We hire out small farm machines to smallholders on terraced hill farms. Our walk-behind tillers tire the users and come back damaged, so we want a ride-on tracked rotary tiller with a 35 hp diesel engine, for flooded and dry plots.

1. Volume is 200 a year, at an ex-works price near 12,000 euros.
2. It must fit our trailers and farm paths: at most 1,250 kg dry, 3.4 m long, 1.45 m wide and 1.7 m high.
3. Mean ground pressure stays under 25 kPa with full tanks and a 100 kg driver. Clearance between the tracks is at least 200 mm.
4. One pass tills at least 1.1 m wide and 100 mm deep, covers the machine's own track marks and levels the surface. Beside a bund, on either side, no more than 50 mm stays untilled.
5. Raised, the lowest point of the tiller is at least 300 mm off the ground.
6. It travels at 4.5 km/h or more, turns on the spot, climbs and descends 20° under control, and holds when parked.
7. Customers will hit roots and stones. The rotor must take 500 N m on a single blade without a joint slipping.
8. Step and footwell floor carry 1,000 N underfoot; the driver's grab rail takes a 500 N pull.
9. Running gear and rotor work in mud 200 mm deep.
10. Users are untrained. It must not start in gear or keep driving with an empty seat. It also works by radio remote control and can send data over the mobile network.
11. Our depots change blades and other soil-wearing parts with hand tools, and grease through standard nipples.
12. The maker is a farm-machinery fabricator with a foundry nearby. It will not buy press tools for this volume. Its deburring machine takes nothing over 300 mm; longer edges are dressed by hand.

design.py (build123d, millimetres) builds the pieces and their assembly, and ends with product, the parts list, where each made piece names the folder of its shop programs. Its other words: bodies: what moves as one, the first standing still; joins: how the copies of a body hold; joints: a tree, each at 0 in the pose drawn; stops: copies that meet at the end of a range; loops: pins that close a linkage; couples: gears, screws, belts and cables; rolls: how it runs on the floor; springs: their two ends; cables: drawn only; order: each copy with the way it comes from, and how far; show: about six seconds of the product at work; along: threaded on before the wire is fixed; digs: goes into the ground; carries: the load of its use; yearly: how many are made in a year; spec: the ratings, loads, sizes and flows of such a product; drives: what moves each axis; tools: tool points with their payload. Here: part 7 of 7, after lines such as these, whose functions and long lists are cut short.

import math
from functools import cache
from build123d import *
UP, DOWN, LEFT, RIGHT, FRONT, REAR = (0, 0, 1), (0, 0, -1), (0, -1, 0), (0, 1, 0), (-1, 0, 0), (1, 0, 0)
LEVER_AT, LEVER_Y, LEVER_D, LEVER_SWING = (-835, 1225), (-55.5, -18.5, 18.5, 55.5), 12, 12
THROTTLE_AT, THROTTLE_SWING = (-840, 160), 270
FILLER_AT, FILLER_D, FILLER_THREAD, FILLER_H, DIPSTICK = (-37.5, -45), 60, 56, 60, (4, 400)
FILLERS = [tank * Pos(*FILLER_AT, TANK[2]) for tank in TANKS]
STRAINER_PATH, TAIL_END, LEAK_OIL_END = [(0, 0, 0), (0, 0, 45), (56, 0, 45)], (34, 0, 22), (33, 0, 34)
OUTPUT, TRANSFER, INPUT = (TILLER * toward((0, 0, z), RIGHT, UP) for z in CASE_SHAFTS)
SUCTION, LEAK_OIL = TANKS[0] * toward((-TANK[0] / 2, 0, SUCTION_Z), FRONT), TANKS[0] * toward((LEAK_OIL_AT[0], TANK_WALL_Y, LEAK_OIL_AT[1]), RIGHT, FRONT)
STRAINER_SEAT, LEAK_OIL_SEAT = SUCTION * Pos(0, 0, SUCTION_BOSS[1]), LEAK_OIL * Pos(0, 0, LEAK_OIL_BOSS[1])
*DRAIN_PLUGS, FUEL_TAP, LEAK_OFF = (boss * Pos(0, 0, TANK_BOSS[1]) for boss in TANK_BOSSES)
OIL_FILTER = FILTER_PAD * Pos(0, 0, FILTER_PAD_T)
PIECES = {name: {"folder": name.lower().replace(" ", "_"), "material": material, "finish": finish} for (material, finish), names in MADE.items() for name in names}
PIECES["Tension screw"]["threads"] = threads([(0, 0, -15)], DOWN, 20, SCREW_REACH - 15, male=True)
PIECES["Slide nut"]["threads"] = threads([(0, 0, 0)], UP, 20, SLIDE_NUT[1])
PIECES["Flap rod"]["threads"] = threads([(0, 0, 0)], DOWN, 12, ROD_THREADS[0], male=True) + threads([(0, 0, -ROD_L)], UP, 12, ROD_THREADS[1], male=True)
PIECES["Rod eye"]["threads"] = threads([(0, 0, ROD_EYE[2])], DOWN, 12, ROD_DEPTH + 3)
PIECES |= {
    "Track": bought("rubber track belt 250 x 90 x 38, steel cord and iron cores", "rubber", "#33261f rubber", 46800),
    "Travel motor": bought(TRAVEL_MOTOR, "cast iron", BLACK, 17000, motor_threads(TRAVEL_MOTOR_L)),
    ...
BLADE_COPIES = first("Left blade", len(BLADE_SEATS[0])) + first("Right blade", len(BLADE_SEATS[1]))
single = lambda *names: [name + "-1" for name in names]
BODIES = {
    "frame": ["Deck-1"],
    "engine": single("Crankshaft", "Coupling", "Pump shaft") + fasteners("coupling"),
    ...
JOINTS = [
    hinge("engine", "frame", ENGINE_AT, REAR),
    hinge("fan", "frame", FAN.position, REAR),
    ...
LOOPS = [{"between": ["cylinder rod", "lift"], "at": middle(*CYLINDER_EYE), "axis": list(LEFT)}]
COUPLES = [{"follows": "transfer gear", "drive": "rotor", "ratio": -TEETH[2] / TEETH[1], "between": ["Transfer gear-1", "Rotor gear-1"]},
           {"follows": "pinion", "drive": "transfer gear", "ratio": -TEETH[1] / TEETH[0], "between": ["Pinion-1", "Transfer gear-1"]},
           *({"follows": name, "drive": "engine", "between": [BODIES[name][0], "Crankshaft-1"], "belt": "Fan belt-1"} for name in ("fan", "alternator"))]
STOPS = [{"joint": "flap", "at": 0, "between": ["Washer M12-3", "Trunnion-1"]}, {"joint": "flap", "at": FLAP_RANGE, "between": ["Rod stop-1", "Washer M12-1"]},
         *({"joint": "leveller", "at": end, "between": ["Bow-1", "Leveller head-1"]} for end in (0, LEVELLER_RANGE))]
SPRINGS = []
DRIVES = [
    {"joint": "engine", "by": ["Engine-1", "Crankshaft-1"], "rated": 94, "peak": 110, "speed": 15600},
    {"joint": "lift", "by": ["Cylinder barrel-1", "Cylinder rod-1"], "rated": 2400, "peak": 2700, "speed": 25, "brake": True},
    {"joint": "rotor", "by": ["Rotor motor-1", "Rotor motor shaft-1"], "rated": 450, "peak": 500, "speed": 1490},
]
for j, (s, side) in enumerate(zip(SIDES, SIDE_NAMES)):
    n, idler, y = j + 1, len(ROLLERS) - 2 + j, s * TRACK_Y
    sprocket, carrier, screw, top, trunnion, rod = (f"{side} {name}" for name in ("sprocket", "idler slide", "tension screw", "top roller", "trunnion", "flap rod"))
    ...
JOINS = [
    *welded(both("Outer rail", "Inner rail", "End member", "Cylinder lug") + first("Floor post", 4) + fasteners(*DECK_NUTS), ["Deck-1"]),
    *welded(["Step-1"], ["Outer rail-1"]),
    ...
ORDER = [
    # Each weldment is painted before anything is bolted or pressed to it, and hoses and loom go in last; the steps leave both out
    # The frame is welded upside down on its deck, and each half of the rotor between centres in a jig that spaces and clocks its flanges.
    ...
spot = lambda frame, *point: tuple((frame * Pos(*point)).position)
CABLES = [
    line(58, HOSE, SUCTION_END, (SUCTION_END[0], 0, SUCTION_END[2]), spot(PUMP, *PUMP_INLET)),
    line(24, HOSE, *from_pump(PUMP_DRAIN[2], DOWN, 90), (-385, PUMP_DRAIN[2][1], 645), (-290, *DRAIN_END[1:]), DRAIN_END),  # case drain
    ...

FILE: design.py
product = {
    "name": "Ride-on tracked rotary tiller",
    "yearly": 200,
    "pieces": PIECES,
    "bodies": BODIES,
    "joins": JOINS,
    "joints": JOINTS,
    "stops": STOPS,
    "loops": LOOPS,
    "couples": COUPLES,
    "springs": SPRINGS,
    "drives": DRIVES,
    "tools": [{"on": "Output shaft-1", "at": list(OUTPUT.position), "payload_kg": 50}],  # clinging mud
    "rolls": {"along": list(FRONT), "wheels": []},
    "cables": CABLES,
    "order": ORDER,
    "show": [
        {"move": {"engine": 720, "throttle": THROTTLE_SWING, "lift lever": -LEVER_SWING, "lift": 35}, "seconds": 1},
        {"move": {"engine": 1440, "lift lever": 0, "left lever": LEVER_SWING, "right lever": LEVER_SWING, "rotor lever": LEVER_SWING, "roll": 157.5, "left sprocket": 90, "right sprocket": 90, "rotor": 360, "lift": 0}, "seconds": 1.2},
        {"move": {"engine": 3240, "roll": 787.5, "left sprocket": 450, "right sprocket": 450, "rotor": 1800, "lift": -6, "flap": 20, "leveller": 12}, "seconds": 2.6, "steady": True},
        {"move": {"engine": 3960, "throttle": 0, "left lever": 0, "right lever": 0, "rotor lever": 0, "roll": 945, "left sprocket": 540, "right sprocket": 540, "rotor": 2160, "lift": 35, "flap": 0, "leveller": 0}, "seconds": 1.2},
    ],
    "carries": [{"on": ["Seat frame-1"], "newtons": 1000}],
    "digs": BLADE_COPIES + single("Share", "Share shank"),
    "spec": {
        "grams": 1100000,
        "volts": 12,
        "flows": [{"of": "oil", "bar": 0, "in": list(spot(OIL_FILTER, 0, 0, -174)), "out": list(spot(STRAINER_SEAT, STRAINER_PATH[2][0] - 6, 0, STRAINER_PATH[2][2])), "bore": 40},
                  {"of": "oil", "bar": 0, "in": list(spot(LEAK_OIL_SEAT, LEAK_OIL_END[0] - 4, 0, LEAK_OIL_END[2])), "out": list(spot(LEAK_OIL, 0, 0, -30)), "bore": 13},
                  {"of": "diesel", "bar": 0, "in": list(spot(FILLERS[1], 12, 0, FILLER_H - 10)), "out": list(spot(FUEL_TAP, TAIL_END[0] - 4, 0, TAIL_END[2])), "bore": 5}],
        "loads": [{"joint": "rotor", "newton_metres": 500}, {"on": "Grab rail-1", "newtons": 500, "way": list(REAR)}, *({"on": copy, "newtons": 1000, "way": list(DOWN)} for copy in single("Floor", "Step"))],
    },
}
